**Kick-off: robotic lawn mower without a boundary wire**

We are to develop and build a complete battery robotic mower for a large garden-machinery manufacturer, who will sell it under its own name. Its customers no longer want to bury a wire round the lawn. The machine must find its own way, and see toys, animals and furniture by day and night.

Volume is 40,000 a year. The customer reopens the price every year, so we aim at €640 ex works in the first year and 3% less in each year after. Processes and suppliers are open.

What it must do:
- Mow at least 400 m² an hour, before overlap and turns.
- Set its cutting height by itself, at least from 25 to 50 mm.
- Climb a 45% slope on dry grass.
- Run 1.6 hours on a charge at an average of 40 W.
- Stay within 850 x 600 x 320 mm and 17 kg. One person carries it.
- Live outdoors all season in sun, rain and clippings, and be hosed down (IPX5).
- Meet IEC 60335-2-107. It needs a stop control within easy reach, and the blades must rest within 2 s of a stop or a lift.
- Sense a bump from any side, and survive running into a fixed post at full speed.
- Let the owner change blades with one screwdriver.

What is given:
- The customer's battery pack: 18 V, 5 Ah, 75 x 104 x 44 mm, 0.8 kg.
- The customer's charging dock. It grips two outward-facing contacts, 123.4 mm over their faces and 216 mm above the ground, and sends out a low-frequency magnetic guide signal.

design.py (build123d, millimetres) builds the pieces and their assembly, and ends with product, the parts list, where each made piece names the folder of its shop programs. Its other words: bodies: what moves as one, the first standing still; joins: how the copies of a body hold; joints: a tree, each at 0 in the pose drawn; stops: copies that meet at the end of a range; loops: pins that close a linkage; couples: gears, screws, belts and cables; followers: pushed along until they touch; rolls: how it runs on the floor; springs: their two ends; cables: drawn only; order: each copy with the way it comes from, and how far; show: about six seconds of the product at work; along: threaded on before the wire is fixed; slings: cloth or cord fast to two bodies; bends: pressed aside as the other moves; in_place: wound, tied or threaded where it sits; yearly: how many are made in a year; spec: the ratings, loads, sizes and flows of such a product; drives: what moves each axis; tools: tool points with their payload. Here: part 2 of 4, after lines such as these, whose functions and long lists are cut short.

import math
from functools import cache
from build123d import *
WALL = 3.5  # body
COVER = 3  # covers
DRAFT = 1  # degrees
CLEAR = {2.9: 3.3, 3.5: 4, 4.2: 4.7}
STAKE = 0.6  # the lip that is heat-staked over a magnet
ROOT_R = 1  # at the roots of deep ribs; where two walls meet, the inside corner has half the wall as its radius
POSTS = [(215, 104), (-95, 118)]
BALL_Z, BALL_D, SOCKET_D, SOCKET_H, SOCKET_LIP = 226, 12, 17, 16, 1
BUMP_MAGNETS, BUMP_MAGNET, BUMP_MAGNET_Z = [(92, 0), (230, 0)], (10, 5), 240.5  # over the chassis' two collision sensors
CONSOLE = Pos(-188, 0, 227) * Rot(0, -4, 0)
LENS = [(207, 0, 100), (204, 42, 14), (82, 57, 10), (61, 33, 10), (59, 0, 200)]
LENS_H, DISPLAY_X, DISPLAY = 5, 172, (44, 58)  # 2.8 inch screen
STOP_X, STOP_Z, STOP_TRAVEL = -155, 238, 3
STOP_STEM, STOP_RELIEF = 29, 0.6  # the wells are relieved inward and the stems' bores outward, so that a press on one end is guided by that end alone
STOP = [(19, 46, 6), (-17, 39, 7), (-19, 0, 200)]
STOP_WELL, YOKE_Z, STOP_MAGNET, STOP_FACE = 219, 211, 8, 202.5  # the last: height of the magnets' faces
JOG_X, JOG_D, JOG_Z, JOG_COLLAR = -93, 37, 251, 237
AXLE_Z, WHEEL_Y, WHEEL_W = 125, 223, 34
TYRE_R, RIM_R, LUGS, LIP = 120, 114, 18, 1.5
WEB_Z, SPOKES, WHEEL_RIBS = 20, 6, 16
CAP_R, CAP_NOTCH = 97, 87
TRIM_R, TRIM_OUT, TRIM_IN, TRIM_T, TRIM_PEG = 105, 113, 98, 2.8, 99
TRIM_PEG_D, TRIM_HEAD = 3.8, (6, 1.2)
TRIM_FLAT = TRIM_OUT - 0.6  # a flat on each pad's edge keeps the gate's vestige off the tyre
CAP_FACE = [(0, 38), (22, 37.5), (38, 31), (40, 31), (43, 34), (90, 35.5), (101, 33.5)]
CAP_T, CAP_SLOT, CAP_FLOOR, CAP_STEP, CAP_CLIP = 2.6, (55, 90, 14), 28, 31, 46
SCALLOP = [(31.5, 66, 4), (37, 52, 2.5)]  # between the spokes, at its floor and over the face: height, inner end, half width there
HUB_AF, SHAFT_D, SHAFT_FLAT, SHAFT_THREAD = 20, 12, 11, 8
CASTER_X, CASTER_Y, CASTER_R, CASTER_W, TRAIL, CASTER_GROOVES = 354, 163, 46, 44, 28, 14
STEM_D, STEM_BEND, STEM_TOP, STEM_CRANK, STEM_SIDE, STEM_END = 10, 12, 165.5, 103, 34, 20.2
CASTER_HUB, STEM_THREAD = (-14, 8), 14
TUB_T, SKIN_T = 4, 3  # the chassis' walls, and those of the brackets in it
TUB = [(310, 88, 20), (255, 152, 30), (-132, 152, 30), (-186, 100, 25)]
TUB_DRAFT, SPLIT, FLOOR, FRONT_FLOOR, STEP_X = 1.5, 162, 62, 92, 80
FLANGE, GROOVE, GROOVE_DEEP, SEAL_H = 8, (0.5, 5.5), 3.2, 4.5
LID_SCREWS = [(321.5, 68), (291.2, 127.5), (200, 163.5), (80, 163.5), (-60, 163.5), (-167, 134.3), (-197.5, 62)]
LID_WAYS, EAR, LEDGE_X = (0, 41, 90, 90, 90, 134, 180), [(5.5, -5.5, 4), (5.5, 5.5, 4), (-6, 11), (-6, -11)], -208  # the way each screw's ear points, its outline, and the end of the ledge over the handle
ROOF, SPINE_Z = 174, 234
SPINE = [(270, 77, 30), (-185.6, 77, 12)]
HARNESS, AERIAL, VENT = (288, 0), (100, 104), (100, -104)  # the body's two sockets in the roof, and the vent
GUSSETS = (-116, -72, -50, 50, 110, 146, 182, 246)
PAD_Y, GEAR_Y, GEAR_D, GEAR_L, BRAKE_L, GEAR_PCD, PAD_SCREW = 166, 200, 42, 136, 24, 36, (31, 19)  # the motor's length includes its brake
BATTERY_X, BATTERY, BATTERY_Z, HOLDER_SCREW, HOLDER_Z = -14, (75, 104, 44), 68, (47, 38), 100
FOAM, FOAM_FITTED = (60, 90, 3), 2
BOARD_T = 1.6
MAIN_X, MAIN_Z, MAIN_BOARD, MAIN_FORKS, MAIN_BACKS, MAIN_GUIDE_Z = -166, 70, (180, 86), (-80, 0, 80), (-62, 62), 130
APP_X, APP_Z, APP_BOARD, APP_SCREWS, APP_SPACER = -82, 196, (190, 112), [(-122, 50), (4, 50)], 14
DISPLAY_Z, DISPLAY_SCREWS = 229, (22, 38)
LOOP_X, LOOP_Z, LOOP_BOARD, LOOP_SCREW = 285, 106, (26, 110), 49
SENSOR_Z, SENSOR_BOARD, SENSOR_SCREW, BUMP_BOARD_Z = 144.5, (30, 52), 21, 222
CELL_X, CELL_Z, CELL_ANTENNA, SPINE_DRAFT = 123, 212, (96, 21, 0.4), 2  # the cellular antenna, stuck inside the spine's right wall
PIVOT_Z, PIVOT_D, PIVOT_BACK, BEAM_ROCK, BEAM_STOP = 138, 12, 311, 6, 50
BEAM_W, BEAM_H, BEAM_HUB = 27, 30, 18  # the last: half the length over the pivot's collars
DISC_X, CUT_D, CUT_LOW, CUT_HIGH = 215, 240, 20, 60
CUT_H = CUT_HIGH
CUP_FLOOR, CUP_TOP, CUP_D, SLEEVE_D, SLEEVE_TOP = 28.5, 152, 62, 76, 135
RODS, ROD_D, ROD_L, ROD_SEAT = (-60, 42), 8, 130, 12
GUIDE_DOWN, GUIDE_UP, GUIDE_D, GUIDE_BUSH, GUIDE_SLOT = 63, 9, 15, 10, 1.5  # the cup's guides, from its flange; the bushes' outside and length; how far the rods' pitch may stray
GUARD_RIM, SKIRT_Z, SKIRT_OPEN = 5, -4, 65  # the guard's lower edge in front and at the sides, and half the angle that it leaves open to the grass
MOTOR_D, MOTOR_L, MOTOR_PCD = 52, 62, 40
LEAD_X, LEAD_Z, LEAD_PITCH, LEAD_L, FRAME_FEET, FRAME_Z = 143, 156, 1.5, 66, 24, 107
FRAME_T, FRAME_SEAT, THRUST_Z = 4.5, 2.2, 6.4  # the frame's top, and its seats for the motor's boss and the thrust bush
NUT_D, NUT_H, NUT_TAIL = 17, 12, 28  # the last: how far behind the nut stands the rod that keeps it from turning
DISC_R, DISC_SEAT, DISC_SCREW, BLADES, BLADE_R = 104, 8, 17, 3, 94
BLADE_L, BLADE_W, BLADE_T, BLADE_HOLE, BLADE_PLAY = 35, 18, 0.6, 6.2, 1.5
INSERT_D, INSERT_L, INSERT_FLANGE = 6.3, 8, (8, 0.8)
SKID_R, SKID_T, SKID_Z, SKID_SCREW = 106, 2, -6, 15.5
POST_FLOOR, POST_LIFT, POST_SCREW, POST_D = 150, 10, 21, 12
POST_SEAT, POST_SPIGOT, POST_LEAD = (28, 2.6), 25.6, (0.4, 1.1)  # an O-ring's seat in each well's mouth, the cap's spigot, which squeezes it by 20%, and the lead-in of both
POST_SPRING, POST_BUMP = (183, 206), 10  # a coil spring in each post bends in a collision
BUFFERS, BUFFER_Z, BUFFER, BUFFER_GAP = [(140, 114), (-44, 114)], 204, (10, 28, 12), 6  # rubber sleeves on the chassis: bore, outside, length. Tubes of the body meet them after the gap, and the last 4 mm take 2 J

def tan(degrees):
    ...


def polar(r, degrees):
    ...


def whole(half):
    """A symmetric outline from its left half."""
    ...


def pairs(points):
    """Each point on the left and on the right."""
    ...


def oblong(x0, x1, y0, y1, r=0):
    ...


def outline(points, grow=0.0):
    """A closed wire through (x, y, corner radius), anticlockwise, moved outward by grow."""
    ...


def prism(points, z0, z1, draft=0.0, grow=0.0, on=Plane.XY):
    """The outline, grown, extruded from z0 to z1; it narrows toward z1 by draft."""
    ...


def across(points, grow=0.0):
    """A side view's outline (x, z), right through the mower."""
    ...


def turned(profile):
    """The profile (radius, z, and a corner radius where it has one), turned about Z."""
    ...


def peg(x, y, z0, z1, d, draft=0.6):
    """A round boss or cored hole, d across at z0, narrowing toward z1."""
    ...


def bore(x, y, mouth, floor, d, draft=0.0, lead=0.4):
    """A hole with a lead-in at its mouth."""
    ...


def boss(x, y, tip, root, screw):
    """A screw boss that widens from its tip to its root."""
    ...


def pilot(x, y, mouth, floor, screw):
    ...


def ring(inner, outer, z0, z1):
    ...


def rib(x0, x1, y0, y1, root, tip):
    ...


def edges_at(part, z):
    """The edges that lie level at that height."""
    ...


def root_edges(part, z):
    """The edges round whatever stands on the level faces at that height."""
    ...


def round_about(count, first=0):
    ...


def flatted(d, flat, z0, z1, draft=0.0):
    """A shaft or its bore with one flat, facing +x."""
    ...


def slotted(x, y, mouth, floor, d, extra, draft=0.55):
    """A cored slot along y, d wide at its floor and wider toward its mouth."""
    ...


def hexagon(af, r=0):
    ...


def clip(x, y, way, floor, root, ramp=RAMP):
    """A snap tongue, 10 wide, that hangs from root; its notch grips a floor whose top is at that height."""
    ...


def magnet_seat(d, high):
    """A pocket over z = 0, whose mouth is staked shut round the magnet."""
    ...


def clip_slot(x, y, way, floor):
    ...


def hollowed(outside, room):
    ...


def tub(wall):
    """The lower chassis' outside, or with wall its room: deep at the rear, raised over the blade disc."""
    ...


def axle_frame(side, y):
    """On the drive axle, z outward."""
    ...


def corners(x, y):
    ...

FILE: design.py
def holder_screws():
    return [(BATTERY_X + x, y) for x, y in corners(*HOLDER_SCREW)]


def rod_places():
    return pairs([(DISC_X + RODS[0], RODS[1])])


def all_rods():
    """The cup's two, and the nut's."""
    return [*rod_places(), (LEAD_X - NUT_TAIL, 0)]


def ears():
    return [Pos(x, side * y) * Rot(0, 0, side * way) for (x, y), way in zip(LID_SCREWS, LID_WAYS) for side in (1, -1)]


def board_slot(y0, y1, floor, neck, mouth, draft):
    """For the main board's edge; from its neck it opens into a funnel."""
    slot = oblong(MAIN_X - 0.05, MAIN_X + BOARD_T + 0.05, y0, y1)
    return [prism(slot, floor, neck, -draft), prism(slot, neck, mouth, -35, grow=abs(neck - floor) * tan(draft))]


def fork(y, root, tip, funnel=1):
    """A notched rib that takes the main board's edge."""
    way = math.copysign(1, tip - root)
    with BuildPart() as holder:
        add(rib(MAIN_X - 6, MAIN_X + BOARD_T + 6, y - 1.4, y + 1.4, root, tip + (2 + funnel) * way))
        add(board_slot(y - 3, y + 3, tip, tip + 2 * way, tip + (2.1 + funnel) * way, 3), mode=Mode.SUBTRACT)
    return holder.part


def board_guide(side):
    """A channel that keeps the main board upright, within 1 mm at its top edge, until the lid's forks take it."""
    end = MAIN_BOARD[0] / 2 + 0.2
    with BuildPart() as guide:
        add(rib(MAIN_X - 3.8, MAIN_X + BOARD_T + 3.8, *sorted((side * (end - 3), side * (end + 3.4))), FLOOR + TUB_T - 1, MAIN_GUIDE_Z))
        add(board_slot(*sorted((side * (end - 6), side * end)), MAIN_Z - 1, MAIN_GUIDE_Z - 1.5, MAIN_GUIDE_Z + 0.1, 0.55), mode=Mode.SUBTRACT)
    return guide.part


BEAM_STOP_Z = PIVOT_Z - (BEAM_H / 2) / math.cos(math.radians(BEAM_ROCK)) - (BEAM_STOP + 1.9) * tan(BEAM_ROCK)
ROD_Z, GUIDE_STOP = CUT_LOW + CUP_TOP - GUIDE_DOWN - ROD_SEAT, CUT_HIGH + CUP_TOP + GUIDE_UP


def gusset(x, side, floor):
    """Ties a side wall to the floor."""
    wall, top = TUB[1][1] - TUB_T / 2, SPLIT - 18
    with BuildPart() as web:
        add(rib(x - 1.8, x + 1.8, *sorted((side * 100, side * wall)), floor - 1, top))
        add(prism([(side * y, z) for y, z in ((99, floor - 1), (wall - 2, floor - 1), (wall, top), (wall - 10, top), (wall - 26, top - 12), (99, floor + 8))][::side], x - 3, x + 3, on=Plane.YZ), mode=Mode.INTERSECT)
    return web.part


def tub_room():
    """The room in the lower chassis, between its gussets."""
    floors = [(x, (FLOOR if x < STEP_X else FRONT_FLOOR) + TUB_T) for x in GUSSETS]
    with BuildPart() as room:
        add(tub(TUB_T))
        add([gusset(x, side, floor) for x, floor in floors for side in (1, -1)], mode=Mode.SUBTRACT)
        fillet([edge for x, floor in floors for edge in edges_at(room, floor) if abs(edge.center().X - x) < TUB_T / 2 and abs((edge % 0.5).Y) > 0.9], ROOT_R)  # along the floor and up the wall
    return room.part


def beam_stop(y):
    """A bracket on the nose that the beam's rear wall meets."""
    root, end = 307, CASTER_X - 6
    with BuildPart() as stop:
        add(prism([(root, y - 2.2), (end, y - 1.8), (end, y + 1.8), (root, y + 2.2)], FRONT_FLOOR, BEAM_STOP_Z))
        add(across([(root, FRONT_FLOOR + 3), (end, BEAM_STOP_Z - 8), (end, BEAM_STOP_Z), (root, BEAM_STOP_Z)]), mode=Mode.INTERSECT)
    return stop.part


def make_lower_chassis():
    rear, front, nose = FLOOR + TUB_T, FRONT_FLOOR + TUB_T, Plane.YZ.location
    long, wide, _ = BATTERY
    cradle = oblong(BATTERY_X - long / 2, BATTERY_X + long / 2, -wide / 2, wide / 2, 4)
    with BuildPart() as lower:
        add(tub(0))
        # Sealing flange, screw bosses with their ears and ribs, and the ledge that the carrying handle lifts
        add(prism(whole(TUB), SPLIT, SPLIT - 6, DRAFT, grow=FLANGE))
        fillet(root_edges(lower, SPLIT - 6), TUB_T / 2)
        add([boss(x, y, SPLIT - 17, SPLIT, 4.2) for x, y in pairs(LID_SCREWS)])
        add([ear * shape for ear in ears() for shape in (prism(EAR, SPLIT, SPLIT - 4.5, DRAFT), rib(-14, 0, -1.5, 1.5, SPLIT - 1, SPLIT - 16.5))])
        add(prism(oblong(LEDGE_X, -190, -52, 52, 6), SPLIT, SPLIT - TUB_T, DRAFT))
        # Seats of the wheel motors
        add([axle_frame(side, PAD_Y) * peg(0, 0, 0, -16.5, GEAR_D + 11, -0.6) for side in (1, -1)])
        fillet(lower.edges(Select.NEW), TUB_T / 2)
        add([axle_frame(side, PAD_Y) * boss(x, y, 0, -16.5, 4.2) for side in (1, -1) for x, y in corners(*PAD_SCREW)])
        # The beam's pivot boss, its webs and the two stops
        reach = CASTER_X - BEAM_HUB - 1.2
        add(nose * peg(0, PIVOT_Z, reach, 308, PIVOT_D + 7, -0.6))
        add([prism([(308, 38), (308, -38), (reach - 2, -8), (reach - 2, 8)], PIVOT_Z - 1.4, PIVOT_Z + 1.4), prism([(307, 104), (reach - 2, PIVOT_Z - 8), (307, PIVOT_Z - 8)], -1.4, 1.4, on=Plane.XZ)])
        add([beam_stop(y) for y in (BEAM_STOP, -BEAM_STOP)])
        add([rib(STEP_X - 12, 250, y - 1.6, y + 1.6, FRONT_FLOOR + 1, FLOOR) for y in (138, -138)])  # runners beside the blade disc
        add(tub_room(), mode=Mode.SUBTRACT)
        with BuildPart(mode=Mode.SUBTRACT):  # groove for the seal
            add(prism(whole(TUB), SPLIT, SPLIT - GROOVE_DEEP, DRAFT, grow=GROOVE[1]))
            add(prism(whole(TUB), SPLIT, SPLIT - GROOVE_DEEP, -DRAFT, grow=GROOVE[0]), mode=Mode.SUBTRACT)
        # Battery cradle and its bosses, the main board's forks, floor ribs
        with BuildPart():
            add(prism(cradle, rear - 1, rear + 12, DRAFT, grow=2.6))
            add(prism(cradle, rear - 1, rear + 12, -DRAFT, grow=0.2), mode=Mode.SUBTRACT)
        add([rib(-150, STEP_X - 3, y - 1.1, y + 1.1, rear - 1, BATTERY_Z) for y in (-26, 26)])
        add([rib(-134, STEP_X - 2, y - 1.5, y + 1.5, rear - 1, rear + 26) for y in (-100, 100)] + [rib(GUSSETS[4], 280, y - 1.4, y + 1.4, front - 1, front + 12) for y in (-100, 100)])
        add([rib(x - 1.4, x + 1.4, -101, 101, floor - 1, floor + high) for x, floor, high in ((GUSSETS[0], rear, 14), (GUSSETS[1], rear, 14), (GUSSETS[3], rear, 26), (GUSSETS[4], front, 8))])
        add([boss(x, y, HOLDER_Z, rear - 1, 4.2) for x, y in holder_screws()])
        add([fork(y, rear - 1, MAIN_Z) for y in MAIN_FORKS])
        add([rib(TUB[-1][0] + 3, MAIN_X - 0.3, y - 1.7, y + 1.7, rear - 1, SPLIT - 10) for y in MAIN_BACKS])  # behind the main board
        add([board_guide(side) for side in (1, -1)])
        # The cutting unit's sleeve and rod sockets, bosses for the height frame and the loop board
        add(peg(DISC_X, 0, front - 1, SLEEVE_TOP, SLEEVE_D))
        add([peg(x, y, ROD_Z + ROD_SEAT, front - 1, ROD_D + 6, -0.6) for x, y in all_rods()])
        add([boss(LEAD_X, y, FRAME_Z, front - 1, 3.5) for y in (FRAME_FEET, -FRAME_FEET)] + [boss(LOOP_X, y, LOOP_Z, front - 1, 2.9) for y in (LOOP_SCREW, -LOOP_SCREW)])
        add([
            peg(DISC_X, 0, FRONT_FLOOR - 1, SLEEVE_TOP + 1, SLEEVE_D - 6),
            *(bore(x, y, ROD_Z + ROD_SEAT, ROD_Z, ROD_D - 0.08) for x, y in all_rods()),
            *(pilot(x, y, SPLIT, SPLIT - 14.5, 4.2) for x, y in pairs(LID_SCREWS)),
            *(pilot(x, y, HOLDER_Z, HOLDER_Z - 15, 4.2) for x, y in holder_screws()),
            *(peg(x, y, FLOOR - 1, HOLDER_Z - 18, 4.5) for x, y in holder_screws()),
            *(pilot(LEAD_X, y, FRAME_Z, front, 3.5) for y in (FRAME_FEET, -FRAME_FEET)),
            *(pilot(LOOP_X, y, LOOP_Z, front, 2.9) for y in (LOOP_SCREW, -LOOP_SCREW)),
            *(axle_frame(side, PAD_Y) * p for side in (1, -1) for p in (bore(0, 0, 0, -20, GEAR_D + 3, 0.6), *(pilot(x, y, 0, -14, 4.2) for x, y in corners(*PAD_SCREW)))),
            nose * bore(0, PIVOT_Z, reach, PIVOT_BACK, PIVOT_D - 0.1),
        ], mode=Mode.SUBTRACT)
    return lower.part


def make_chassis_seal():
    """A strip of sponge rubber laid round the groove, and squeezed flush."""
    with BuildPart() as seal:
        add(prism(whole(TUB), 0, SEAL_H, grow=GROOVE[1] - 0.75))
        add(prism(whole(TUB), 0, SEAL_H, grow=GROOVE[0] + 0.75), mode=Mode.SUBTRACT)
    return seal.part


DISPLAY_AT = round((CONSOLE * Pos(DISPLAY_X, 0)).position.X)
STOP_COLLAR = STOP_Z - COVER - STOP_TRAVEL  # the pressed button lands on the rims of its two wells


def console_z(x):
    return CONSOLE.position.Z - (x - CONSOLE.position.X) * tan(CONSOLE.orientation.Y)


def display_screws():
    return [(DISPLAY_AT + x, y) for x, y in corners(*DISPLAY_SCREWS)]


def lid(wall):
    """The upper chassis' outside, or with wall its room: a low roof, and a spine that carries the control panel."""
    with BuildPart() as spine:
        add(prism(whole(SPINE), SPLIT, 250, SPINE_DRAFT, grow=-wall))
        add(across([(-220, 150), (300, 150), (300, SPINE_Z), (56, SPINE_Z, 10), (38, console_z(38), 10), (-220, console_z(-220))], -wall), mode=Mode.INTERSECT)
        fillet([edge for edge in edges_at(spine, SPINE_Z - wall) if edge.center().X > DISC_X], 1.5 * TUB_T - wall)  # runs on round the top
    with BuildPart() as shape:
        add(prism(whole(TUB), SPLIT, ROOF - wall, TUB_DRAFT, grow=-wall))
        fillet(shape.edges().group_by(Axis.Z)[-1], 5 - wall)
        add(spine.part)
        fillet([edge for edge in edges_at(shape, ROOF - wall) if abs(edge.center().X - SPINE[0][0] + wall) < 1], TUB_T / 2 + wall)  # runs on round the spine's foot
    return shape.part


def buffer_tower(wall):
    """A cone on the roof with a spigot for a buffer; with wall, its core."""
    bore_r, top = BUFFER[0] / 2, BUFFER_Z + BUFFER[2] + 1
    if wall:
        return turned([(0, ROOF - TUB_T - 1), (20 - wall, ROOF - TUB_T - 1), (11.5 - wall, BUFFER_Z - wall), (2.4, BUFFER_Z - wall), (2.2, top - wall), (0, top - wall)])
    return turned([(0, ROOF - 1), (19, ROOF - 1), (11, BUFFER_Z), (bore_r + 0.3, BUFFER_Z), (bore_r + 0.17, top - 1), (bore_r - 0.6, top), (0, top)])


def post_seat():
    (d, deep), (wide, long) = POST_SEAT, POST_LEAD
    return turned([(0, 0), (d / 2 + wide, 0), (d / 2, -long), (d / 2, -deep), (0, -deep)])


def make_upper_chassis():
    under, stems = ROOF - TUB_T, pairs([(STOP_X, STOP_STEM)])
    cap_screws = [(x + dx, y) for x, y in pairs(POSTS) for dx in (POST_SCREW, -POST_SCREW)]
    sensor_screws, bump_screws = ([(x, y + dy) for x, y in places for dy in (SENSOR_SCREW, -SENSOR_SCREW)] for places in (pairs(POSTS), BUMP_MAGNETS))
    with BuildPart() as upper:
        add(lid(0))
        add(prism(whole(TUB), SPLIT, SPLIT + TUB_T, DRAFT, grow=FLANGE))
        fillet(root_edges(upper, SPLIT + TUB_T), TUB_T / 2)
        add([ear * prism(EAR, SPLIT, SPLIT + TUB_T, DRAFT) for ear in ears()] + [Pos(*at) * buffer_tower(0) for at in pairs(BUFFERS)])
        fillet(upper.edges(Select.NEW).filter_by(GeomType.CIRCLE).filter_by_position(Axis.Z, ROOF - 0.1, ROOF + 0.1), SKIN_T / 2)
        add([lid(TUB_T), *(Pos(*at) * buffer_tower(SKIN_T) for at in pairs(BUFFERS))], mode=Mode.SUBTRACT)
        fillet(root_edges(upper, SPLIT), TUB_T)  # keeps the wall even behind the flange's root
        add([rib(x - 1.3, x + 1.3, *sorted((side * 75, side * 150)), under + 2, SPLIT + 1) for x in (-64, -24, 24, 70, 120, 160) for side in (1, -1)])
        add([rib(x - 1.4, x + 1.4, -72.5, 72.5, SPINE_Z - 2, SPINE_Z - deep) for x, deep in ((64, 26), (250, 18))])
        add([
            *(peg(x, y, under + 1, POST_FLOOR - SKIN_T, 32) for x, y in pairs(POSTS)),  # wells of the posts
            *(boss(x, y, ROOF - 14, under + 1, 3.5) for x, y in cap_screws),
            *(boss(x, y, SENSOR_Z, under + 1, 2.9) for x, y in sensor_screws),
            *(boss(x, y, BUMP_BOARD_Z, SPINE_Z - 1, 2.9) for x, y in bump_screws),
            *(peg(x, y, GUIDE_STOP, SPINE_Z - 1, GUIDE_D + 1, -0.6) for x, y in rod_places()),  # the rods' upper sockets, which stop the cutting unit
            *(boss(x, y, APP_Z + APP_SPACER, console_z(x) - 1, 3.5) for x, y in pairs(APP_SCREWS)),
            *(boss(x, y, DISPLAY_Z, console_z(x) - 1, 2.2) for x, y in display_screws()),
            *(peg(x, y, console_z(x) - 1.5, STOP_WELL - SKIN_T, 21) for x, y in stems),
            *(peg(x, y, console_z(x) - 1.5, STOP_COLLAR, 19.5) for x, y in stems),
            *(peg(x, y, STOP_WELL - 1, YOKE_Z, 14) for x, y in stems),
            peg(JOG_X, 0, console_z(JOG_X) - 1.5, JOG_COLLAR, 19), peg(JOG_X, 0, console_z(JOG_X) - 1.5, 222, 17),
            *(fork(y, under + 1 if abs(y) > SPINE[0][1] else console_z(MAIN_X) - 1.5, MAIN_Z + MAIN_BOARD[1], 4.5) for y in MAIN_FORKS if y),
        ])
        w, h = DISPLAY
        add([
            *(hole for x, y in pairs(POSTS) for hole in (peg(x, y, ROOF + 1, POST_FLOOR, 26), Pos(x, y, ROOF) * post_seat())),
            *(pilot(x, y, ROOF, ROOF - 11.5, 3.5) for x, y in cap_screws),
            *(hole for x, y in sensor_screws for hole in (pilot(x, y, SENSOR_Z, SENSOR_Z + 14, 2.9), peg(x, y, ROOF + 1, SENSOR_Z + 17, 3.4))),
            *(pilot(x, y, BUMP_BOARD_Z, SPINE_Z - TUB_T + 0.8, 2.9) for x, y in bump_screws),
            *(bore(x, y, GUIDE_STOP, SPINE_Z - TUB_T, ROD_D + 1.2, 0.55, 1.2) for x, y in rod_places()),  # they only catch the rods, and don't locate them
            *(pilot(x, y, APP_Z + APP_SPACER, console_z(x) - WALL, 3.5) for x, y in pairs(APP_SCREWS)),
            *(slotted(x, y - math.copysign(STOP_RELIEF / 2, y), STOP_COLLAR, STOP_WELL, 15.15, STOP_RELIEF) for x, y in stems),
            *(slotted(x, y + math.copysign(STOP_RELIEF / 2, y), STOP_WELL, YOKE_Z - 1, 7.95, STOP_RELIEF) for x, y in stems),
            *(peg(x, y, STOP_WELL + 1, STOP_WELL - 2.6, 11.3) for x, y in stems),  # a seat that squeezes a greased O-ring by 12%
            *(pilot(*at, DISPLAY_Z, DISPLAY_Z + 5.6, 2.2) for at in display_screws()),
            peg(JOG_X, 0, JOG_COLLAR, 221, 11.7), peg(JOG_X, 0, JOG_COLLAR, JOG_COLLAR - 2.6, 14.5, 0),  # with a seat that squeezes a greased O-ring by 14%
            prism(oblong(DISPLAY_AT - w / 2, DISPLAY_AT + w / 2, -h / 2, h / 2, 2), DISPLAY_Z + 2, 245, -0.6, grow=1),
            *(peg(x, y, SPLIT - 1, SPLIT + 6, CLEAR[4.2], 0) for x, y in pairs(LID_SCREWS)),
            *(peg(*at, under - 1, ROOF + 1, d, 0) for at, d in ((HARNESS, 16.2), (AERIAL, 6.5), (VENT, 12.2))),
        ], mode=Mode.SUBTRACT)
    return upper.part


def make_battery_holder():
    long, wide, high = BATTERY
    top, pack = BATTERY_Z + high + FOAM_FITTED - HOLDER_Z, oblong(-long / 2, long / 2, -wide / 2, wide / 2, 4)
    with BuildPart() as holder:
        add(prism(pack, 0, top + COVER, DRAFT, grow=3))
        add([prism(oblong(-HOLDER_SCREW[0] - 6, HOLDER_SCREW[0] + 6, y - 7, y + 7, 6), 0, COVER, DRAFT) for y in (HOLDER_SCREW[1], -HOLDER_SCREW[1])])
        add(prism(pack, 0, top, DRAFT, grow=0.5), mode=Mode.SUBTRACT)
        add([Pos(0, y) * Rot(0, 0, a) * rib(-40, 40, -0.9, 0.9, top + 1, top + 7) for y in (-24, 0, 24) for a in (30, -30)])
        add([peg(x, y, -1, 5, CLEAR[4.2], 0) for x, y in corners(*HOLDER_SCREW)], mode=Mode.SUBTRACT)
    return holder.part


def make_motor_flange():
    """Holds a wheel motor in the chassis' wall, with the shaft's outer bearing and its lip seal."""
    r, face, (x, y) = GEAR_D / 2, GEAR_Y - PAD_Y, PAD_SCREW
    with BuildPart() as flange:
        add(prism([(x + 7, y + 7, 7), (0, 32, 60), (-x - 7, y + 7, 7), (-x - 7, -y - 7, 7), (0, -32, 60), (x + 7, -y - 7, 7)], 0, 3.5, DRAFT))
        add([peg(0, 0, 1, face + 3, GEAR_D + 7.2), peg(0, 0, face + 1, face + 16, 28)])
        fillet(root_edges(flange, 3.5), SKIN_T / 2)
        with BuildPart():  # two gussets
            add(rib(-x - 6, x + 6, -1.4, 1.4, 1, face))
            add(prism([(x + 5, 1), (r + 1, face - 4), (-r - 1, face - 4), (-x - 5, 1)], -3, 3, on=Plane.XZ), mode=Mode.INTERSECT)
        add(bore(0, 0, 0, face, GEAR_D + 0.8, 0.55), mode=Mode.SUBTRACT)
        add(turned([(0, 0), (8.55, 0), (8.55, face + 3), (10.46, face + 3), (10.46, face + 8), (10.9, face + 9), (10.97, face + 15.5), (11.4, face + 16), (0, face + 16)]), mode=Mode.SUBTRACT)  # 6801 and 12 x 22 x 7
        add(ring(46.4, 51.8, -1, 1.55), mode=Mode.SUBTRACT)  # O-ring 47 x 2
        add([peg(*at, -1, 5, CLEAR[4.2], 0) for at in corners(x, y)] + [peg(*polar(GEAR_PCD / 2, a), face - 1, face + 4, 4.5, 0) for a in range(45, 360, 90)], mode=Mode.SUBTRACT)
    return flange.part


# ======== Control panel
def make_display_lens():
    x = (JOG_X - CONSOLE.position.X) / math.cos(math.radians(CONSOLE.orientation.Y)) + 0.4
    with BuildPart() as lens:
        add(prism(whole(LENS), 0, LENS_H, 12))
        add(prism(whole(LENS), 0, LENS_H - 2, 12, grow=-2.4), mode=Mode.SUBTRACT)
        add(Pos(x, 0) * turned([(12, 0), (23, 0), (28, LENS_H - 1.5), (28, LENS_H - 1), (12, LENS_H - 1)]))
        add(Pos(x, 0) * turned([(0, -1), (12.5, -1), (12.5, 1.8), (22, 1.8), (27, LENS_H + 0.1), (0, LENS_H + 0.1)]), mode=Mode.SUBTRACT)  # dish round the jog wheel
    return lens.part


STOP_SKIRT = console_z(STOP_X + STOP[0][0]) + STOP_TRAVEL + 0.4 - YOKE_Z

def make_stop_button():
    """Its origin is under its top's middle, on the ends of the stems. A sleeve round each spring guides it in its well."""
    top = STOP_Z - YOKE_Z
    with BuildPart() as button:
        add(prism(whole(STOP), STOP_SKIRT, top, 5))
        fillet(button.edges().group_by(Axis.Z)[-1], 2.5)
        add(prism(whole(STOP), STOP_SKIRT, top - COVER, 5, grow=-2.2), mode=Mode.SUBTRACT)
        add([peg(0, y, top - 1, top - 10, 15.1) - peg(0, y, top - 1, top - 10, 12.4, -0.6) for y in (STOP_STEM, -STOP_STEM)])
        add([peg(0, y, 0, top - 1, 7.6, -0.55) for y in (STOP_STEM, -STOP_STEM)])
        add([pilot(0, y, 0, top - COVER, 3.5) for y in (STOP_STEM, -STOP_STEM)], mode=Mode.SUBTRACT)
    return button.part


YOKE_SEATS = [(0, y, STOP_FACE - STAKE - YOKE_Z) for y in (STOP_MAGNET, -STOP_MAGNET)]


def make_stop_yoke():
    """Joins the button's stems inside the chassis, and holds a magnet, south pole down, over each of the two Hall sensors: 9 mT at rest, 55 pressed."""
    with BuildPart() as yoke:
        add(prism(oblong(-7, 7, -STOP_STEM - 7, STOP_STEM + 7, 6), 0, -COVER, DRAFT))
        add([peg(x, y, -1, z, 6.6) for x, y, z in YOKE_SEATS])
        add([hollow for x, y, z in YOKE_SEATS for hollow in (Pos(x, y, z) * magnet_seat(3, 2), peg(x, y, 1, z + 4.2, 3.2))], mode=Mode.SUBTRACT)
        add([peg(0, y, 1, -4, CLEAR[3.5], 0) for y in (STOP_STEM, -STOP_STEM)], mode=Mode.SUBTRACT)
    return yoke.part


ENCODER_SEAT = APP_Z + 6.5
JOG_MOUTH, JOG_FLOOR, JOG_DRILL, JOG_BORE, JOG_CORE = 18.5, 25.1, 5.8, 5.97, 4  # the seat on the encoder's knurled 6 mm shaft


def jog_wheel_blank():
    r, top, foot = JOG_D / 2, JOG_Z - ENCODER_SEAT, JOG_COLLAR + 2 - ENCODER_SEAT
    with BuildPart() as wheel:
        add(turned([(0, top), (r - 6, top), (r - 6, top - 0.5), (r - 5, top - 0.5), (r - 5, top), (r - 2.5, top - 0.3), (r - 1, top - 2), (r, foot), (r - 2.2, foot), (r - 3.2, top - 2.8, 1.2), (0, top - 2.8)]))
        add([turn * peg(r + 0.4, 0, top, foot - 1, 2.6, 2) for turn in round_about(24, 7.5)], mode=Mode.SUBTRACT)  # finger grip
        add(peg(0, 0, JOG_MOUTH, top - 2, 10.8, -0.55))
        fillet(root_edges(wheel, top - 2.8), 1.2)
        add([turn * rib(4, 9, -0.8, 0.8, top - 2, JOG_COLLAR + 1.2 - ENCODER_SEAT) for turn in round_about(4)])  # a hard push lands on the chassis' collar
        add([turn * rib(4, 6.8, -0.7, 0.7, top - 2, JOG_COLLAR - ENCODER_SEAT) for turn in round_about(4)])  # they keep the O-ring in its seat
        add(peg(0, 0, JOG_MOUTH, top - 2.8, JOG_CORE), mode=Mode.SUBTRACT)
    return wheel.part


def make_jog_wheel():
    r, reamed = JOG_DRILL / 2, JOG_FLOOR - 0.5
    with BuildPart() as wheel:
        add(jog_wheel_blank())
        add(turned([(0, JOG_MOUTH), (JOG_BORE / 2, JOG_MOUTH), (JOG_BORE / 2, reamed), (r, reamed), (r, JOG_FLOOR), (0, JOG_FLOOR + r * tan(31))]), mode=Mode.SUBTRACT)
    return wheel.part


# ======== Body posts, on the post's axis
STUD, COLLAR_T, SPIGOT_L, NECK_FILLET, BALL_FLAT = (7, 16, 9.26), 3, 5.5, 1.5, 0.6  # diameters of neck, collar and spigot; the spring's end coils are opened to grip it
POST_BEAD = [(12, 3), (13, 3), (13, 3.6), (12, 5)]  # round the cap's collar, over its flange: shoulder, crown and lead-in for the bellows' foot


def make_post_plunger():
    low, r = POST_SPRING[0] - POST_FLOOR, POST_D / 2
    with BuildPart() as plunger:
        add(turned([(0, 0), (12, 0), (11.95, 3), (r + 0.15, 3), (r - 0.17, low), (STUD[2] / 2, low), (STUD[2] / 2, low + 5), (4, low + 5.6), (0, low + 5.6)]))
        add([magnet_seat(6, 3), peg(0, 0, 2, low + 3, 4.8)], mode=Mode.SUBTRACT)
    return plunger.part


def make_post_cap():
    low, r, tip = POST_FLOOR + 3 + POST_LIFT - ROOF, POST_SPIGOT / 2, -POST_SEAT[1] - POST_LEAD[1]
    bead = [(radius, SKIN_T + z) for radius, z in POST_BEAD]
    with BuildPart() as cap:
        add(prism([(POST_SCREW + 12, 0, 6), (0, 21, 16), (-POST_SCREW - 12, 0, 6), (0, -21, 16)], 0, SKIN_T, DRAFT))
        add([peg(0, 0, 1, low, 16), turned([(9.8, 1), (bead[0][0], 1), *bead, (9.9, bead[-1][1])]), turned([(r - 1.8, 1), (r - 1.7, tip), (r - POST_LEAD[0], tip), (r, -POST_SEAT[1]), (r, 1)])])
        add([bore(0, 0, low, 5, POST_D + 0.65, 0.55), *(peg(x, 0, -1, 5, CLEAR[3.5], 0) for x in (POST_SCREW, -POST_SCREW))], mode=Mode.SUBTRACT)
    return cap.part


def make_post_ball():
    """Its origin is the ball's centre."""
    seat, (neck, collar, spigot) = POST_SPRING[1] - BALL_Z, (d / 2 for d in STUD)
    with BuildPart() as stud:
        add(turned([(0, seat - SPIGOT_L), (spigot - 0.5, seat - SPIGOT_L), (spigot, seat - SPIGOT_L + 0.5), (spigot, seat), (collar, seat), (collar, seat + COLLAR_T), (neck, seat + COLLAR_T), (neck, 0), (0, 0)]))
        Sphere(BALL_D / 2)
        split(bisect_by=Plane.XY.offset(BALL_D / 2 - BALL_FLAT), keep=Keep.BOTTOM)
        fillet([edge for edge in stud.edges() if abs(edge.length - 2 * math.pi * neck) < 0.01], NECK_FILLET)
    return stud.part


def coil(wire, outer, long):
    with BuildPart() as spring:
        add(ring(outer - 2 * wire, outer, 0, long))
    return spring.part


SPRINGS = {  # wire, outer diameter, active coils, free and fitted length
    "post": (2.5, 14, 5, POST_SPRING[1] - POST_SPRING[0] + 0.3, POST_SPRING[1] - POST_SPRING[0]),
    "lift": (1, 19, 4, 28, ROOF - POST_FLOOR - 3),
    "stop": (0.9, 12, 6, 26, STOP_Z - COVER - STOP_WELL - 0.5),
}


def make_post_spring():
    return coil(*SPRINGS["post"][:2], SPRINGS["post"][4])


def make_lift_spring():
    return coil(*SPRINGS["lift"][:2], SPRINGS["lift"][4])


def make_stop_spring():
    return coil(*SPRINGS["stop"][:2], SPRINGS["stop"][4])


def bellows_line(low, high, root, crest, folds, long, cuffs):
    """The inside of a bellows, from the lower cuff to the upper."""
    z0, z1 = cuffs[0] + 2, long - cuffs[1] - 2
    zigzag = [(crest if k % 2 else root, z0 + (z1 - z0) * k / (2 * folds)) for k in range(2 * folds + 1)]
    return [(low, 0), (low, cuffs[0]), *zigzag, (high, long - cuffs[1]), (high, long)]


def bellows(line, wall):
    with BuildPart() as boot:
        add(turned([*line, *((r + wall, z) for r, z in line[::-1])]))
    return boot.part


POST_BOOT_T, POST_FOOT_T, POST_LIP_R, POST_LIP_T, BREATHER_D = 2, 3, 5, 2.5, 1.3
POST_ROOT, POST_CREST, POST_CUFF, POST_BOOT_L = 11.8, 17.5, 7.8, POST_SPRING[1] - ROOF
POST_FOLDS = bellows_line(POST_ROOT, POST_CUFF, POST_ROOT, POST_CREST, 3, POST_BOOT_L, (POST_BEAD[-1][1], COLLAR_T))
POST_BOOT = [POST_FOLDS[0], (POST_ROOT, POST_BEAD[0][1]), *POST_BEAD[1:-1], *POST_FOLDS[1:], (POST_LIP_R, POST_BOOT_L), (POST_LIP_R, POST_BOOT_L + POST_LIP_T)]
CUT_BOOT_T = 1.7  # its deep folds let the unit sink by its own weight
CUT_BOOT = bellows_line(SLEEVE_D / 2 - 0.3, SLEEVE_D / 2 - 0.3, 39, 47.3, 7, CUT_H + CUP_TOP - SKIN_T - FRONT_FLOOR - TUB_T, (6, 10))


def make_post_bellows():
    """Its foot hooks under the cap's bead and its lip over the ball's collar. It breathes under the top fold, out of the rain."""
    foot, folds = [(r + POST_FOOT_T, z) for r, z in POST_FOLDS[:2]], [(r + POST_BOOT_T, z) for r, z in POST_FOLDS[2:-1]]
    outside, breather = [*foot, *folds, (POST_CUFF + POST_BOOT_T, POST_BOOT[-1][1])], (folds[-4][1] + folds[-3][1]) / 2
    with BuildPart() as boot:
        add(turned([*POST_BOOT, *outside[::-1]]))
        add(Plane.YZ.location * peg(0, breather, 0, POST_CREST + POST_BOOT_T, BREATHER_D, 0), mode=Mode.SUBTRACT)
    return boot.part


def make_cutting_bellows():
    return bellows(CUT_BOOT, CUT_BOOT_T)


# ======== Drive wheels
def lobed(r, notches):
    """A circle with straight-sided steps: (angle, radius, half angle at the step's floor, half angle at its mouth)."""
    edges, marks = [], sorted(notches)
    for (a, to, floor, mouth), (b, _, _, then) in zip(marks, [*marks[1:], (marks[0][0] + 360, *marks[0][1:])]):
        arc = lambda radius, start, end: Edge.make_three_point_arc(polar(radius, start), polar(radius, (start + end) / 2), polar(radius, end))
        edges += [Edge.make_line(polar(r, a - mouth), polar(to, a - floor)), arc(to, a - floor, a + floor), Edge.make_line(polar(to, a + floor), polar(r, a + mouth)), arc(r, a + mouth, b - then)]
    return Wire(edges)


def cap_outline(z0, z1, grow=0.0, draft=0.0):
    """Six spokes with a notch between each two; it widens toward z1 by draft."""
    wire = lambda z, g: Pos(0, 0, z) * lobed(CAP_R + g, [(30 + 60 * k, CAP_NOTCH + g, 11 - 0.3 * g, 16 - 0.3 * g) for k in range(SPOKES)])
    return Solid.make_loft([wire(z0, grow), wire(z1, grow + abs(z1 - z0) * tan(draft))], ruled=True)


def trim_outline(z, grow=0.0):
    """The pale trim's outer edge, where the tyre's side begins."""
    steps = [(90 + 120 * k, TRIM_OUT + grow, 12, 16) for k in range(3)] + [(30 + 120 * k, TRIM_IN + grow, 9, 14) for k in range(3)]
    return Pos(0, 0, z) * lobed(TRIM_R + grow, steps)


def wheel_blank():
    return turned([(0, 0), (RIM_R, 0), (RIM_R - 0.4, WHEEL_W - LIP), (0, WHEEL_W - LIP)])


def make_wheel_trim():
    """Lies on the rim between tyre and cap; its three pegs are heat-staked behind the wheel's face."""
    low, r, (wide, high) = WHEEL_W - LIP, TRIM_PEG_D / 2, TRIM_HEAD
    behind = low - WALL
    with BuildPart() as trim:
        add(Solid.make_loft([trim_outline(z, grow) for z, grow in ((low, -0.2), (low + LIP, -0.2), (low + TRIM_T, -1.4))], ruled=True))
        facet = turned([(TRIM_R - 1, low + TRIM_T + 0.1), (TRIM_OUT + 1, WHEEL_W + 0.1), (TRIM_OUT + 1, low + TRIM_T + 0.1)])  # across the three pads
        flat = prism(oblong(TRIM_FLAT, TYRE_R, -20, 20), low, low + TRIM_T, -DRAFT)
        add([cap_outline(low, low + TRIM_T, 0.4, 25), facet, *(turn * flat for turn in round_about(3, 90))], mode=Mode.SUBTRACT)
        add([turn * turned([(0, low + 1), (r, low + 1), (r, behind), (wide / 2, behind), (wide / 2 - 0.8, behind - high), (0, behind - high)]).moved(Pos(TRIM_PEG, 0)) for turn in round_about(3, 90)])
    return trim.part


def cap_clips():
    return [(*polar(CAP_CLIP, a), a) for a in range(0, 360, 90)]


def wheel_dish(wall):
    """The recess for the cap, with its corners rounded; with wall, its back."""
    with BuildPart() as dish:
        add(cap_outline(WEB_Z - wall, WHEEL_W + 1, wall, 2))
        if wall:
            fillet([edge for edge in dish.edges() if edge.bounding_box().size.Z > wall], 2 * WALL)
        fillet(dish.edges().group_by(Axis.Z)[0], WALL / 2 + wall)
    return dish.part


def make_wheel():
    with BuildPart() as wheel:
        add(wheel_blank())
        with BuildPart(mode=Mode.SUBTRACT) as room:  # hollow from the inner side
            add(peg(0, 0, 0, WHEEL_W - LIP - WALL, 2 * (RIM_R - WALL), DRAFT))
            add(wheel_dish(WALL), mode=Mode.SUBTRACT)
            fillet(room.edges().group_by(Axis.Z)[-1], WALL / 2)
            add([peg(0, 0, 5, WEB_Z, HUB_AF + 10, -0.6), *(turn * rib(12, RIM_R, -1.4, 1.4, WHEEL_W, 5) for turn in round_about(WHEEL_RIBS, 180 / WHEEL_RIBS))], mode=Mode.SUBTRACT)
        add(wheel_dish(0), mode=Mode.SUBTRACT)
        add(prism(hexagon(HUB_AF + 0.35, 1), 5, WEB_Z, 0.55), mode=Mode.SUBTRACT)
        add([clip_slot(*c, WEB_Z) for c in cap_clips()] + [turn * peg(TRIM_PEG, 0, WHEEL_W, WHEEL_W - LIP - WALL - 0.5, 4, 0) for turn in round_about(3, 90)], mode=Mode.SUBTRACT)
    return wheel.part


def make_tyre():
    mid = WHEEL_W / 2
    lug = [(TYRE_R - 2, -2.4), (AXLE_Z, -1.5), (AXLE_Z, 1.5), (TYRE_R - 2, 2.4)]
    with BuildPart() as tyre:
        add(turned([(0, 0), (TYRE_R - 0.5, 0), (TYRE_R, mid), (TYRE_R - 0.5, WHEEL_W), (0, WHEEL_W)]))
        fillet(tyre.edges().group_by(Axis.Z)[0] + tyre.edges().group_by(Axis.Z)[-1], 2.5)
        add([turn * prism(lug, mid, WHEEL_W - 3, DRAFT) for turn in round_about(LUGS)] + [turn * prism(lug, mid, 3, DRAFT) for turn in round_about(LUGS, 180 / LUGS)])
        add([turned([(TYRE_R + 2, z), (AXLE_Z + 1, z), (AXLE_Z + 1, z + 4 * way)]) for z, way in ((2.5, 1), (WHEEL_W - 2.5, -1))], mode=Mode.SUBTRACT)  # the lugs' bevelled ends
        add(wheel_blank(), mode=Mode.SUBTRACT)
        extrude(Face(trim_outline(WHEEL_W - LIP)), LIP, (0, 0, 1), mode=Mode.SUBTRACT)
    return tyre.part


def cap_face(wall):
    """The cap's face: a boss in a round recess, stepped slots and scallops; with wall, its underside."""
    inner, outer, wide = CAP_SLOT
    with BuildPart() as face:
        add(turned([(0, 10), (CAP_FACE[-1][0], 10), *((r + (0.4 * wall if r < CAP_CLIP else 0), z - wall) for r, z in CAP_FACE[:2:-1]), (0, CAP_FACE[2][1] - wall)]))
        (_, top), (crown, _), (foot, floor) = CAP_FACE[:3]
        add(Solid.make_loft([Pos(0, 0, floor - wall - 1) * outline(hexagon(2 * foot - 4, 24), -0.4 * wall), Pos(0, 0, top - wall) * outline(hexagon(2 * crown, 14), -0.4 * wall)], ruled=True))
        slot = prism(oblong(inner, outer - 3, -wide / 2, wide / 2, 1.5), CAP_FLOOR - wall, 40, -5, grow=0.75 * wall)
        mouth = prism(oblong(inner - 1.5, outer - 3, -wide / 2, wide / 2, 1.5), CAP_STEP - wall, 40, -38, grow=0.8 + 0.5 * wall)
        scallop = Solid.make_loft([Pos(0, 0, z - wall) * outline([(x, y, 2), (x, -y, 2), (110, -y - (110 - x) * tan(30), 2), (110, y + (110 - x) * tan(30), 2)], 0.4 * wall) for z, x, y in SCALLOP], ruled=True)
        for cut, first in ((slot, 0), (mouth, 0), (scallop, 30)):
            add([turn * cut for turn in round_about(SPOKES, first)], mode=Mode.SUBTRACT)
    return face.part


def wheel_cap_outside():
    with BuildPart() as outside:
        add(cap_face(0))
        add(cap_outline(12, 42, -0.3), mode=Mode.INTERSECT)
    return outside.part


def wheel_cap_room():
    with BuildPart() as room:
        add(cap_face(CAP_T))
        add([clip(*c, WEB_Z, 40) for c in cap_clips()] + [turn * peg(80, 0, WEB_Z, 40, 2.6, -0.6) for turn in round_about(SPOKES)], mode=Mode.SUBTRACT)
    return room.part


def make_wheel_cap():
    return hollowed(wheel_cap_outside(), wheel_cap_room())


def make_cap_insert():
    _, outer, wide = CAP_SLOT
    shape = oblong(outer - 25, outer - 3.2, -wide / 2 + 0.1, wide / 2 - 0.1, 1.5)
    with BuildPart() as insert:
        add(prism(shape, 0, 6, DRAFT))
        add(prism(shape, 0, 4.2, DRAFT, grow=-1.6), mode=Mode.SUBTRACT)
    return insert.part


def make_wheel_hub():
    with BuildPart() as hub:
        add([peg(0, 0, 2, 5, 32, 0), prism(hexagon(HUB_AF, 1.5), 5, WEB_Z)])
        add(flatted(SHAFT_D + 0.05, SHAFT_FLAT + 0.05, 0, 25), mode=Mode.SUBTRACT)
    return hub.part


# ======== Front beam and casters
def make_front_beam():
    """A ribbed channel about its pivot, with a bearing housing at each end."""
    w, h = BEAM_W / 2, BEAM_H / 2
    with BuildPart() as beam:
        add(prism(oblong(-w, w, -CASTER_Y, CASTER_Y), -h, h, 0.6))
        add([Plane.YZ.location * peg(0, 0, s * BEAM_HUB, s * (w - 2), 20, -0.6) for s in (1, -1)] + [peg(0, s * CASTER_Y, -h, h, 29) for s in (1, -1)])
        with BuildPart(mode=Mode.SUBTRACT):
            add(prism(oblong(-w, w, -CASTER_Y, CASTER_Y), -h, h - WALL, 0.6, grow=-WALL))
            add([peg(0, s * CASTER_Y, -h, h, 28.2, -0.6) for s in (1, -1)], mode=Mode.SUBTRACT)
        add([Pos(0, s * y) * Rot(0, 0, s * a) * rib(-w, w, -1.4, 1.4, h - 1, -h + 2) for y, a in ((24, 35), (48, -35), (72, 35), (96, -35), (120, 35)) for s in (1, -1)])
        seats = turned([(0, -h), (11.4, -h), (10.98, -h + 0.4), (10.98, -h + 6), (9.8, -h + 6), (9.6, h - 6), (10.98, h - 6), (10.98, h - 0.4), (11.4, h), (0, h)])  # 6900; the stem's nut keeps both against their shoulders
        add([Pos(0, s * CASTER_Y) * seats for s in (1, -1)] + [Plane.YZ.location * bore(0, 0, s * BEAM_HUB, s * 8, PIVOT_D + 1.95) for s in (1, -1)], mode=Mode.SUBTRACT)
    return beam.part


CLIP_X = CASTER_X + BEAM_HUB + 1.2 - PIVOT_BACK
PIN_L, PIN_D, PIN_CHAMFER, PIN_KNURL, CLIP_D, CLIP_W = CLIP_X + 3.8, PIVOT_D - 0.04, 0.8, 12, 11.5, 1.1


def make_pivot_pin():
    """The end that is pressed into the chassis is knurled."""
    with BuildPart() as pin:
        add(peg(0, 0, 0, PIN_L, PIN_D, 0))
        chamfer(pin.edges().filter_by(GeomType.CIRCLE), PIN_CHAMFER)
        add(ring(CLIP_D, 14, CLIP_X, CLIP_X + CLIP_W), mode=Mode.SUBTRACT)  # circlip DIN 471 12 x 1
    return pin.part


STEM_PATH = [(0, 0, STEM_TOP), (0, 0, STEM_CRANK), (0, STEM_SIDE, STEM_CRANK), (-TRAIL, STEM_SIDE, CASTER_R), (-TRAIL, -STEM_END, CASTER_R)]
STEM_PINS = PIVOT_Z - BEAM_H / 2 - 2.5, -CASTER_HUB[0] + 2.5  # the cross pins under the swivel and inside the wheel


def make_caster_stem():
    with BuildPart() as stem:
        with BuildLine() as path:
            FilletPolyline(*STEM_PATH, radius=STEM_BEND)
        with BuildSketch(Plane.XY.offset(STEM_TOP)):
            Circle(STEM_D / 2)
        sweep(path=path.line)
        add([Plane.XZ.location * peg(0, STEM_PINS[0], -6, 6, 3, 0), Pos(-TRAIL, STEM_PINS[1], CASTER_R) * stem_pin_turn() * peg(0, 0, -6, 6, 3, 0)], mode=Mode.SUBTRACT)
    return stem.part


def stem_pin_turn():
    """Lays a pin along the stem's slanting leg."""
    return Rot(0, math.degrees(math.atan2(TRAIL, STEM_CRANK - CASTER_R)), 0)


CASTER_CLIPS = [(0, 26, 90), (0, -26, -90)]


def make_caster_wheel():
    r, w, (low, high) = CASTER_R, CASTER_W / 2, CASTER_HUB
    with BuildPart() as wheel:
        add(turned([(0, low), (14, low), (14.2, -WALL), (r - 4.6, -WALL), (r - 4.25, -w), (r - 2.6, -w), (r - 0.8, -w + 3), (r, 0), (r - 0.8, w - 3), (r - 2.6, w), (r - 4.25, w), (r - 4.6, 0), (14.2, 0), (14, high), (0, high)]))
        add([turn * rib(13.5, r - 2, -1, 1, -1, low + 2) for turn in round_about(6)])
        add([turn * prism(oblong(r - 1.2, r + 3, -0.9, 0.9), 0, z, -0.6) for turn in round_about(CASTER_GROOVES) for z in (w + 1, -w - 1)], mode=Mode.SUBTRACT)
        add(turned([(0, low), (11.5, low), (11, low + 1.2), (10.952, low + 6), (9.75, low + 6), (9.6, 0), (9.7, high - 6), (10.952, high - 6), (11, high - 1.2), (11.5, high), (0, high)]), mode=Mode.SUBTRACT)  # 6900
        add([clip_slot(*c, 0) for c in CASTER_CLIPS], mode=Mode.SUBTRACT)
    return wheel.part


def make_caster_cap():
    r, w = CASTER_R - 4.7, CASTER_W / 2
    with BuildPart() as cap:
        add(turned([(0, w + 1.5), (9, w + 1.5), (9, w + 0.8), (10, w + 0.8), (10, w + 1.5), (30, w + 0.9), (r, w - 0.4), (r, w - 2.4), (30, w - 1.1), (0, w - 0.8)]))
        add([clip(*c, 0, w, ramp=0) for c in CASTER_CLIPS] + [peg(x, 0, 0, w, 2.6, -0.6) for x in (30, -30)])  # square barbs, pushed aside from the wheel's open side
        add(peg(*polar(21, -40), w - 4, w + 4, 4, 0), mode=Mode.SUBTRACT)  # to prise it off
    return cap.part


# ======== Cutting unit, on the disc's axis
MOTOR_Z, GUIDE_WAIST = CUP_FLOOR + SKIN_T, CUP_TOP + (GUIDE_UP - GUIDE_DOWN) / 2


def motor_screws():
    return [polar(MOTOR_PCD / 2, a) for a in range(45, 360, 90)]


def make_motor_cup():
    """Holds the cutting motor. Its flange lies on the height nut, and lifts off it when the skid plate meets the ground; two bushes run on the left rod, a slot on the right."""
    (x, y), arm, ends = RODS, LEAD_X - DISC_X, (CUP_TOP - GUIDE_DOWN, CUP_TOP + GUIDE_UP)
    with BuildPart() as cup:
        add(peg(0, 0, CUP_FLOOR, CUP_TOP, CUP_D, -0.6))
        add(prism(whole([(46, 22, 30), (14, 46, 30), (x - 12, y + 13, 9), (arm - 14, 20, 8)]), CUP_TOP, CUP_TOP - SKIN_T, DRAFT))
        add([peg(x, s * y, end, CUP_TOP - 1, GUIDE_D, -0.55) for s in (1, -1) for end in ends])
        fillet(root_edges(cup, CUP_TOP - SKIN_T) + root_edges(cup, CUP_TOP), SKIN_T / 2)
        fillet(edges_at(cup, CUP_FLOOR), 1.5 * SKIN_T)
        with BuildPart(mode=Mode.SUBTRACT) as room:
            add(peg(0, 0, MOTOR_Z, CUP_TOP + 1, CUP_D - 2 * SKIN_T, -0.6))
            fillet(edges_at(room, MOTOR_Z), SKIN_T / 2)
        fillet(cup.edges(Select.NEW).filter_by_position(Axis.Z, CUP_TOP - 0.1, CUP_TOP + 0.1), 1.5 * SKIN_T)
        add(turned([(SLEEVE_D / 2 - 2.4, CUP_TOP - 1), (SLEEVE_D / 2 - 2.2, CUP_TOP - 11), (SLEEVE_D / 2 - 0.1, CUP_TOP - 11), (SLEEVE_D / 2, CUP_TOP - 1)]))  # seat of the bellows
        fillet(cup.edges(Select.NEW).sort_by(SortBy.LENGTH)[0], ROOT_R)  # inside; the cuff lies in the outer corner
        add([rib(x - 1.3, x + 1.3, -y, y, CUP_TOP - 1, CUP_TOP - 11), *(rib(x - 2, -24, s * 24 - 1.2, s * 24 + 1.2, CUP_TOP - 1, CUP_TOP + 8) for s in (1, -1))])  # for the stalled screw's thrust
        add([
            ring(45.6, 49.6, MOTOR_Z - 1.15, MOTOR_Z + 1),  # O-ring 46 x 1.5
            peg(0, 0, CUP_FLOOR - 1, CUP_FLOOR + 4, 22.1, 0), peg(arm, 0, CUP_TOP + 1, CUP_TOP - 4, NUT_D + 1.2, 0),
            *(peg(*at, CUP_FLOOR - 1, CUP_FLOOR + 4, 4.3, 0) for at in motor_screws()),
            *(bore(x, y, end, end + way * GUIDE_BUSH, GUIDE_BUSH - 0.05) for end, way in zip(ends, (1, -1))),
            *(hole for end in ends for hole in (peg(x, y, GUIDE_WAIST, end, ROD_D + 0.6, -0.55), slotted(x, -y, end, GUIDE_WAIST, ROD_D + 0.2, GUIDE_SLOT))),
        ], mode=Mode.SUBTRACT)
    return cup.part


def make_cutting_guard():
    """Its skirt reaches below the blades at the sides and rear, and rises and falls with them."""
    r, top = CUT_D / 2 + 3, CUP_FLOOR
    with BuildPart() as guard:
        add(turned([(13, top), (32, top), (r - 6, 18), (r + 1.5, 14.5, 1.5 * COVER), (r + 2.7, 7), (r + 2.7, GUARD_RIM), (r - 0.3, GUARD_RIM), (r - 1.3, 12.5, COVER / 2), (r - 6.8, 15), (31.8, top - COVER), (13, top - COVER)]))
        with BuildPart():
            add(turned([(r - 0.3, GUARD_RIM), (r + 2.7, GUARD_RIM), (r + 2.3, SKIRT_Z), (r + 0.1, SKIRT_Z)]))
            add(prism([(0, 0), polar(400, -SKIRT_OPEN), polar(400, SKIRT_OPEN)], GUARD_RIM, SKIRT_Z, -30), mode=Mode.SUBTRACT)
        add([peg(*at, top + 1, top - 4, 4.5, 0) for at in motor_screws()], mode=Mode.SUBTRACT)
    return guard.part


def make_height_frame():
    """A hat over the height motor, with a hub for the screw's thrust bush; its origin is on the motor's face."""
    foot = FRAME_Z - LEAD_Z
    with BuildPart() as frame:
        add([peg(0, 0, FRAME_T, foot, 31, -DRAFT), peg(0, 0, THRUST_Z, FRAME_T, 12, -DRAFT)])
        add(prism(oblong(-8, 8, -FRAME_FEET - 6, FRAME_FEET + 6, 6), foot, foot + SKIN_T, DRAFT))
        add([peg(0, 0, 0, foot - 1, 26, -DRAFT), bore(0, 0, 0, FRAME_SEAT, 12.1), bore(0, 0, THRUST_Z, 2, 7.95), *(peg(*polar(8.5, a), -1, 5, 2.9, 0) for a in range(45, 360, 90)), *(peg(0, y, foot - 1, foot + 5, CLEAR[3.5], 0) for y in (FRAME_FEET, -FRAME_FEET))], mode=Mode.SUBTRACT)
    return frame.part


LEAD_FOOT, LEAD_JOURNAL = 2.6, 4.8  # above the motor's face; length of the end that runs in the bush
LEAD_COLLAR = CUT_LOW + CUP_TOP - SKIN_T - LEAD_Z - LEAD_FOOT  # the nut lands on it at the lowest cut
LEAD_D, LEAD_BORE, JOURNAL_D, LEAD_RELIEF, SET_SCREW_Z = 10, 4, 5.97, 3, 7.6


def make_height_screw():
    """M10, self-locking. Its collar stands on the thrust bush, so the motor's 4 mm shaft only turns it, by a set screw on its flat."""
    r, bore_r, journal, relief = LEAD_D / 2, LEAD_BORE / 2, JOURNAL_D / 2, LEAD_COLLAR + LEAD_RELIEF
    with BuildPart() as screw:
        add(turned([(bore_r, 0), (journal - 0.3, 0), (journal, 0.3), (journal, LEAD_JOURNAL), (r + 1, LEAD_JOURNAL), (r + 1, LEAD_COLLAR), (r - 1, LEAD_COLLAR), (r - 1, relief), (r, relief + 1), (r, LEAD_L - 1), (r - 1, LEAD_L), (0, LEAD_L), (0, LEAD_COLLAR + 1.2), (bore_r, LEAD_COLLAR)]))
        add(Plane.YZ.location * peg(0, SET_SCREW_Z, 0, r + 2, 3, 0), mode=Mode.SUBTRACT)
    return screw.part


def make_height_nut():
    """The motor cup lies on its flange, whose top is z = 0; its tail runs on a rod."""
    with BuildPart() as nut:
        add(prism(whole([(10, 15, 5), (-13, 15, 5), (-NUT_TAIL - 9, 7, 4)]), -COVER, 0, DRAFT))
        add(peg(0, 0, -1, NUT_H, NUT_D))
        add([peg(0, 0, 0, NUT_H, LEAD_D, 0), bore(0, 0, -COVER, 0, LEAD_D + 2.8), Rot(0, 0, 90) * slotted(0, NUT_TAIL, -COVER, 0, ROD_D + 0.3, GUIDE_SLOT, 3)], mode=Mode.SUBTRACT)
    return nut.part


HUB_TOP, HUB_BORE = 22, 10.05


def disc_hub_blank():
    seat = DISC_SEAT + WALL
    with BuildPart() as blank:
        add(turned([(0, 1), (6.5, 1), (7, seat), (22.5, seat), (22.5, seat + 2.4), (22, seat + 3), (9, seat + 3), (8.2, seat + 3.8), (7.8, HUB_TOP), (0, HUB_TOP)]))
        add([turn * peg(DISC_SCREW, 0, HUB_TOP, seat + 1, 8, -3) for turn in round_about(BLADES, 60)])
    return blank.part


def make_disc_hub():
    with BuildPart() as hub:
        add(disc_hub_blank())
        add([flatted(HUB_BORE, HUB_BORE - 1, 0, HUB_TOP), *(turn * peg(DISC_SCREW, 0, 0, HUB_TOP, 4, 0) for turn in round_about(BLADES, 60))], mode=Mode.SUBTRACT)
    return hub.part


def make_blade_disc():
    low, t = BLADE_PLAY, WALL
    with BuildPart() as disc:
        add(turned([(7.1, DISC_SEAT), (26, DISC_SEAT), (60, low), (DISC_R, low), (DISC_R - 0.2, 9), (DISC_R - 2.4, 9), (DISC_R - 2.6, low + t), (60.3, low + t), (26.3, DISC_SEAT + t), (7.1, DISC_SEAT + t)]))
        add([turn * peg(BLADE_R, 0, low + 1, low + INSERT_L, 12.5) for turn in round_about(BLADES)] + [turn * rib(48, BLADE_R - 4 if k % 2 == 0 else DISC_R - 1.5, -1, 1, low + 2.6, 8) for k, turn in enumerate(round_about(2 * BLADES))])
        add([turn * bore(BLADE_R, 0, low + INSERT_L, low, INSERT_D - 0.08, lead=0.3) for turn in round_about(BLADES)] + [turn * peg(DISC_SCREW, 0, DISC_SEAT - 1, DISC_SEAT + 4, 4.5, 0) for turn in round_about(BLADES, 60)], mode=Mode.SUBTRACT)
    return disc.part


BLADE_TIP, BLADE_EDGE = CUT_D / 2 - BLADE_R, 20  # from the pivot; angle of the ground edges


def make_blade():
    """Its origin is the pivot; both long edges cut."""
    w = BLADE_W / 2
    with BuildPart() as blade:
        add(prism(oblong(BLADE_TIP - BLADE_L, BLADE_TIP, -w, w, 1), 0, BLADE_T))
        Cylinder(BLADE_HOLE / 2, 4, mode=Mode.SUBTRACT)
        add([prism([(s * w, 0), (s * (w - 3), 3 * tan(BLADE_EDGE)), (s * w, 2)][::-s], -20, 40, on=Plane.YZ) for s in (1, -1)], mode=Mode.SUBTRACT)
    return blade.part


BLADE_SCREW = [(0, -2.4), (4.1, -2.4), (4.5, -2), (4.5, 0), (3, 0), (3, BLADE_PLAY), (2, BLADE_PLAY), (2, 8), (1.6, 8.5), (0, 8.5)]


def make_blade_screw():
    with BuildPart() as screw:
        add(turned(BLADE_SCREW))
        add(prism(oblong(-6, 6, -0.6, 0.6), -3, -1.1), mode=Mode.SUBTRACT)
    return screw.part


def make_skid_hub():
    with BuildPart() as hub:
        add([peg(0, 0, 0, 9, 27.5), peg(0, 0, 0, 2, 2 * SKID_SCREW + 8), *(turn * boss(SKID_SCREW, 0, 9.5, 1, 2.9) for turn in round_about(3))])
        add([bore(0, 0, 0, 7, 21.92, lead=1.2), peg(0, 0, 6, 10, 19.2, 2), *(turn * pilot(SKID_SCREW, 0, 0, 9.5, 2.9) for turn in round_about(3))], mode=Mode.SUBTRACT)  # 608, shut in by the skid plate
    return hub.part


SKID_HOLES = [(0, 0, 19), *((*polar(SKID_SCREW, a), CLEAR[2.9]) for a in (0, 120, 240)), *((*polar(BLADE_R, a), 12) for a in (0, 120, 240))]


def make_skid_plate():
    with BuildPart() as plate:
        with BuildSketch():
            Circle(SKID_R)
            for x, y, d in SKID_HOLES:
                with Locations((x, y)):
                    Circle(d / 2, mode=Mode.SUBTRACT)
        extrude(amount=SKID_T)
    return plate.part


# ======== Circuit boards, bare
APP_HOLES = [(x - APP_X, y) for x, y in pairs(APP_SCREWS)]
ENCODER_PINS, ENCODER_LUG = [(-2.5, -7.5), (0, -7.5), (2.5, -7.5), (-2.5, 7), (2.5, 7)], 5.6
# Where the plugs stand, on each board's own plan
MAIN_PLUGS = {"battery": (7, -33), "left wheel": (77, 24), "right wheel": (-77, 18), "cutter": (56, -12), "height": (-76, -21), "nose": (-45, -34), "loop": (-73, -33), "ribbon": (0, 35)}
APP_PLUGS = {"ribbon": (-45, 0), "display": (22, 0), "antenna": (86, 28), "cellular": (58, -15), "lift 1": (88, 8), "lift 2": (88, -8), "lift 3": (-24, 48), "lift 4": (-24, -48), "bump 1": (77, 7), "bump 2": (77, -7)}
LOOP_PLUG, SENSOR_PLUG = (0, -22), (-11, 0)


def board(size, holes=(), d=3.2):
    with BuildPart() as plate:
        with BuildSketch():
            RectangleRounded(*size, 2)
            for at in holes:
                with Locations(at):
                    Circle(d / 2, mode=Mode.SUBTRACT)
        extrude(amount=BOARD_T)
    return plate.part


def make_main_board():
    return board(MAIN_BOARD)


def make_application_board():
    with BuildPart() as plate:
        add(board(APP_BOARD, APP_HOLES, 4.3))
        with BuildSketch(Pos(JOG_X - APP_X, 0) * Rot(0, 0, -90)):  # for the encoder's pins and lugs
            with Locations(*ENCODER_PINS):
                Circle(0.5)
            with Locations((ENCODER_LUG, 0), (-ENCODER_LUG, 0)):
                SlotOverall(2.8, 1.5, rotation=90)
        extrude(amount=BOARD_T, mode=Mode.SUBTRACT)
    return plate.part


def make_loop_board():
    return board(LOOP_BOARD, pairs([(0, LOOP_SCREW)]))


def make_sensor_board():
    return board(SENSOR_BOARD, pairs([(0, SENSOR_SCREW)]))


def make_bump_board():
    return make_sensor_board()
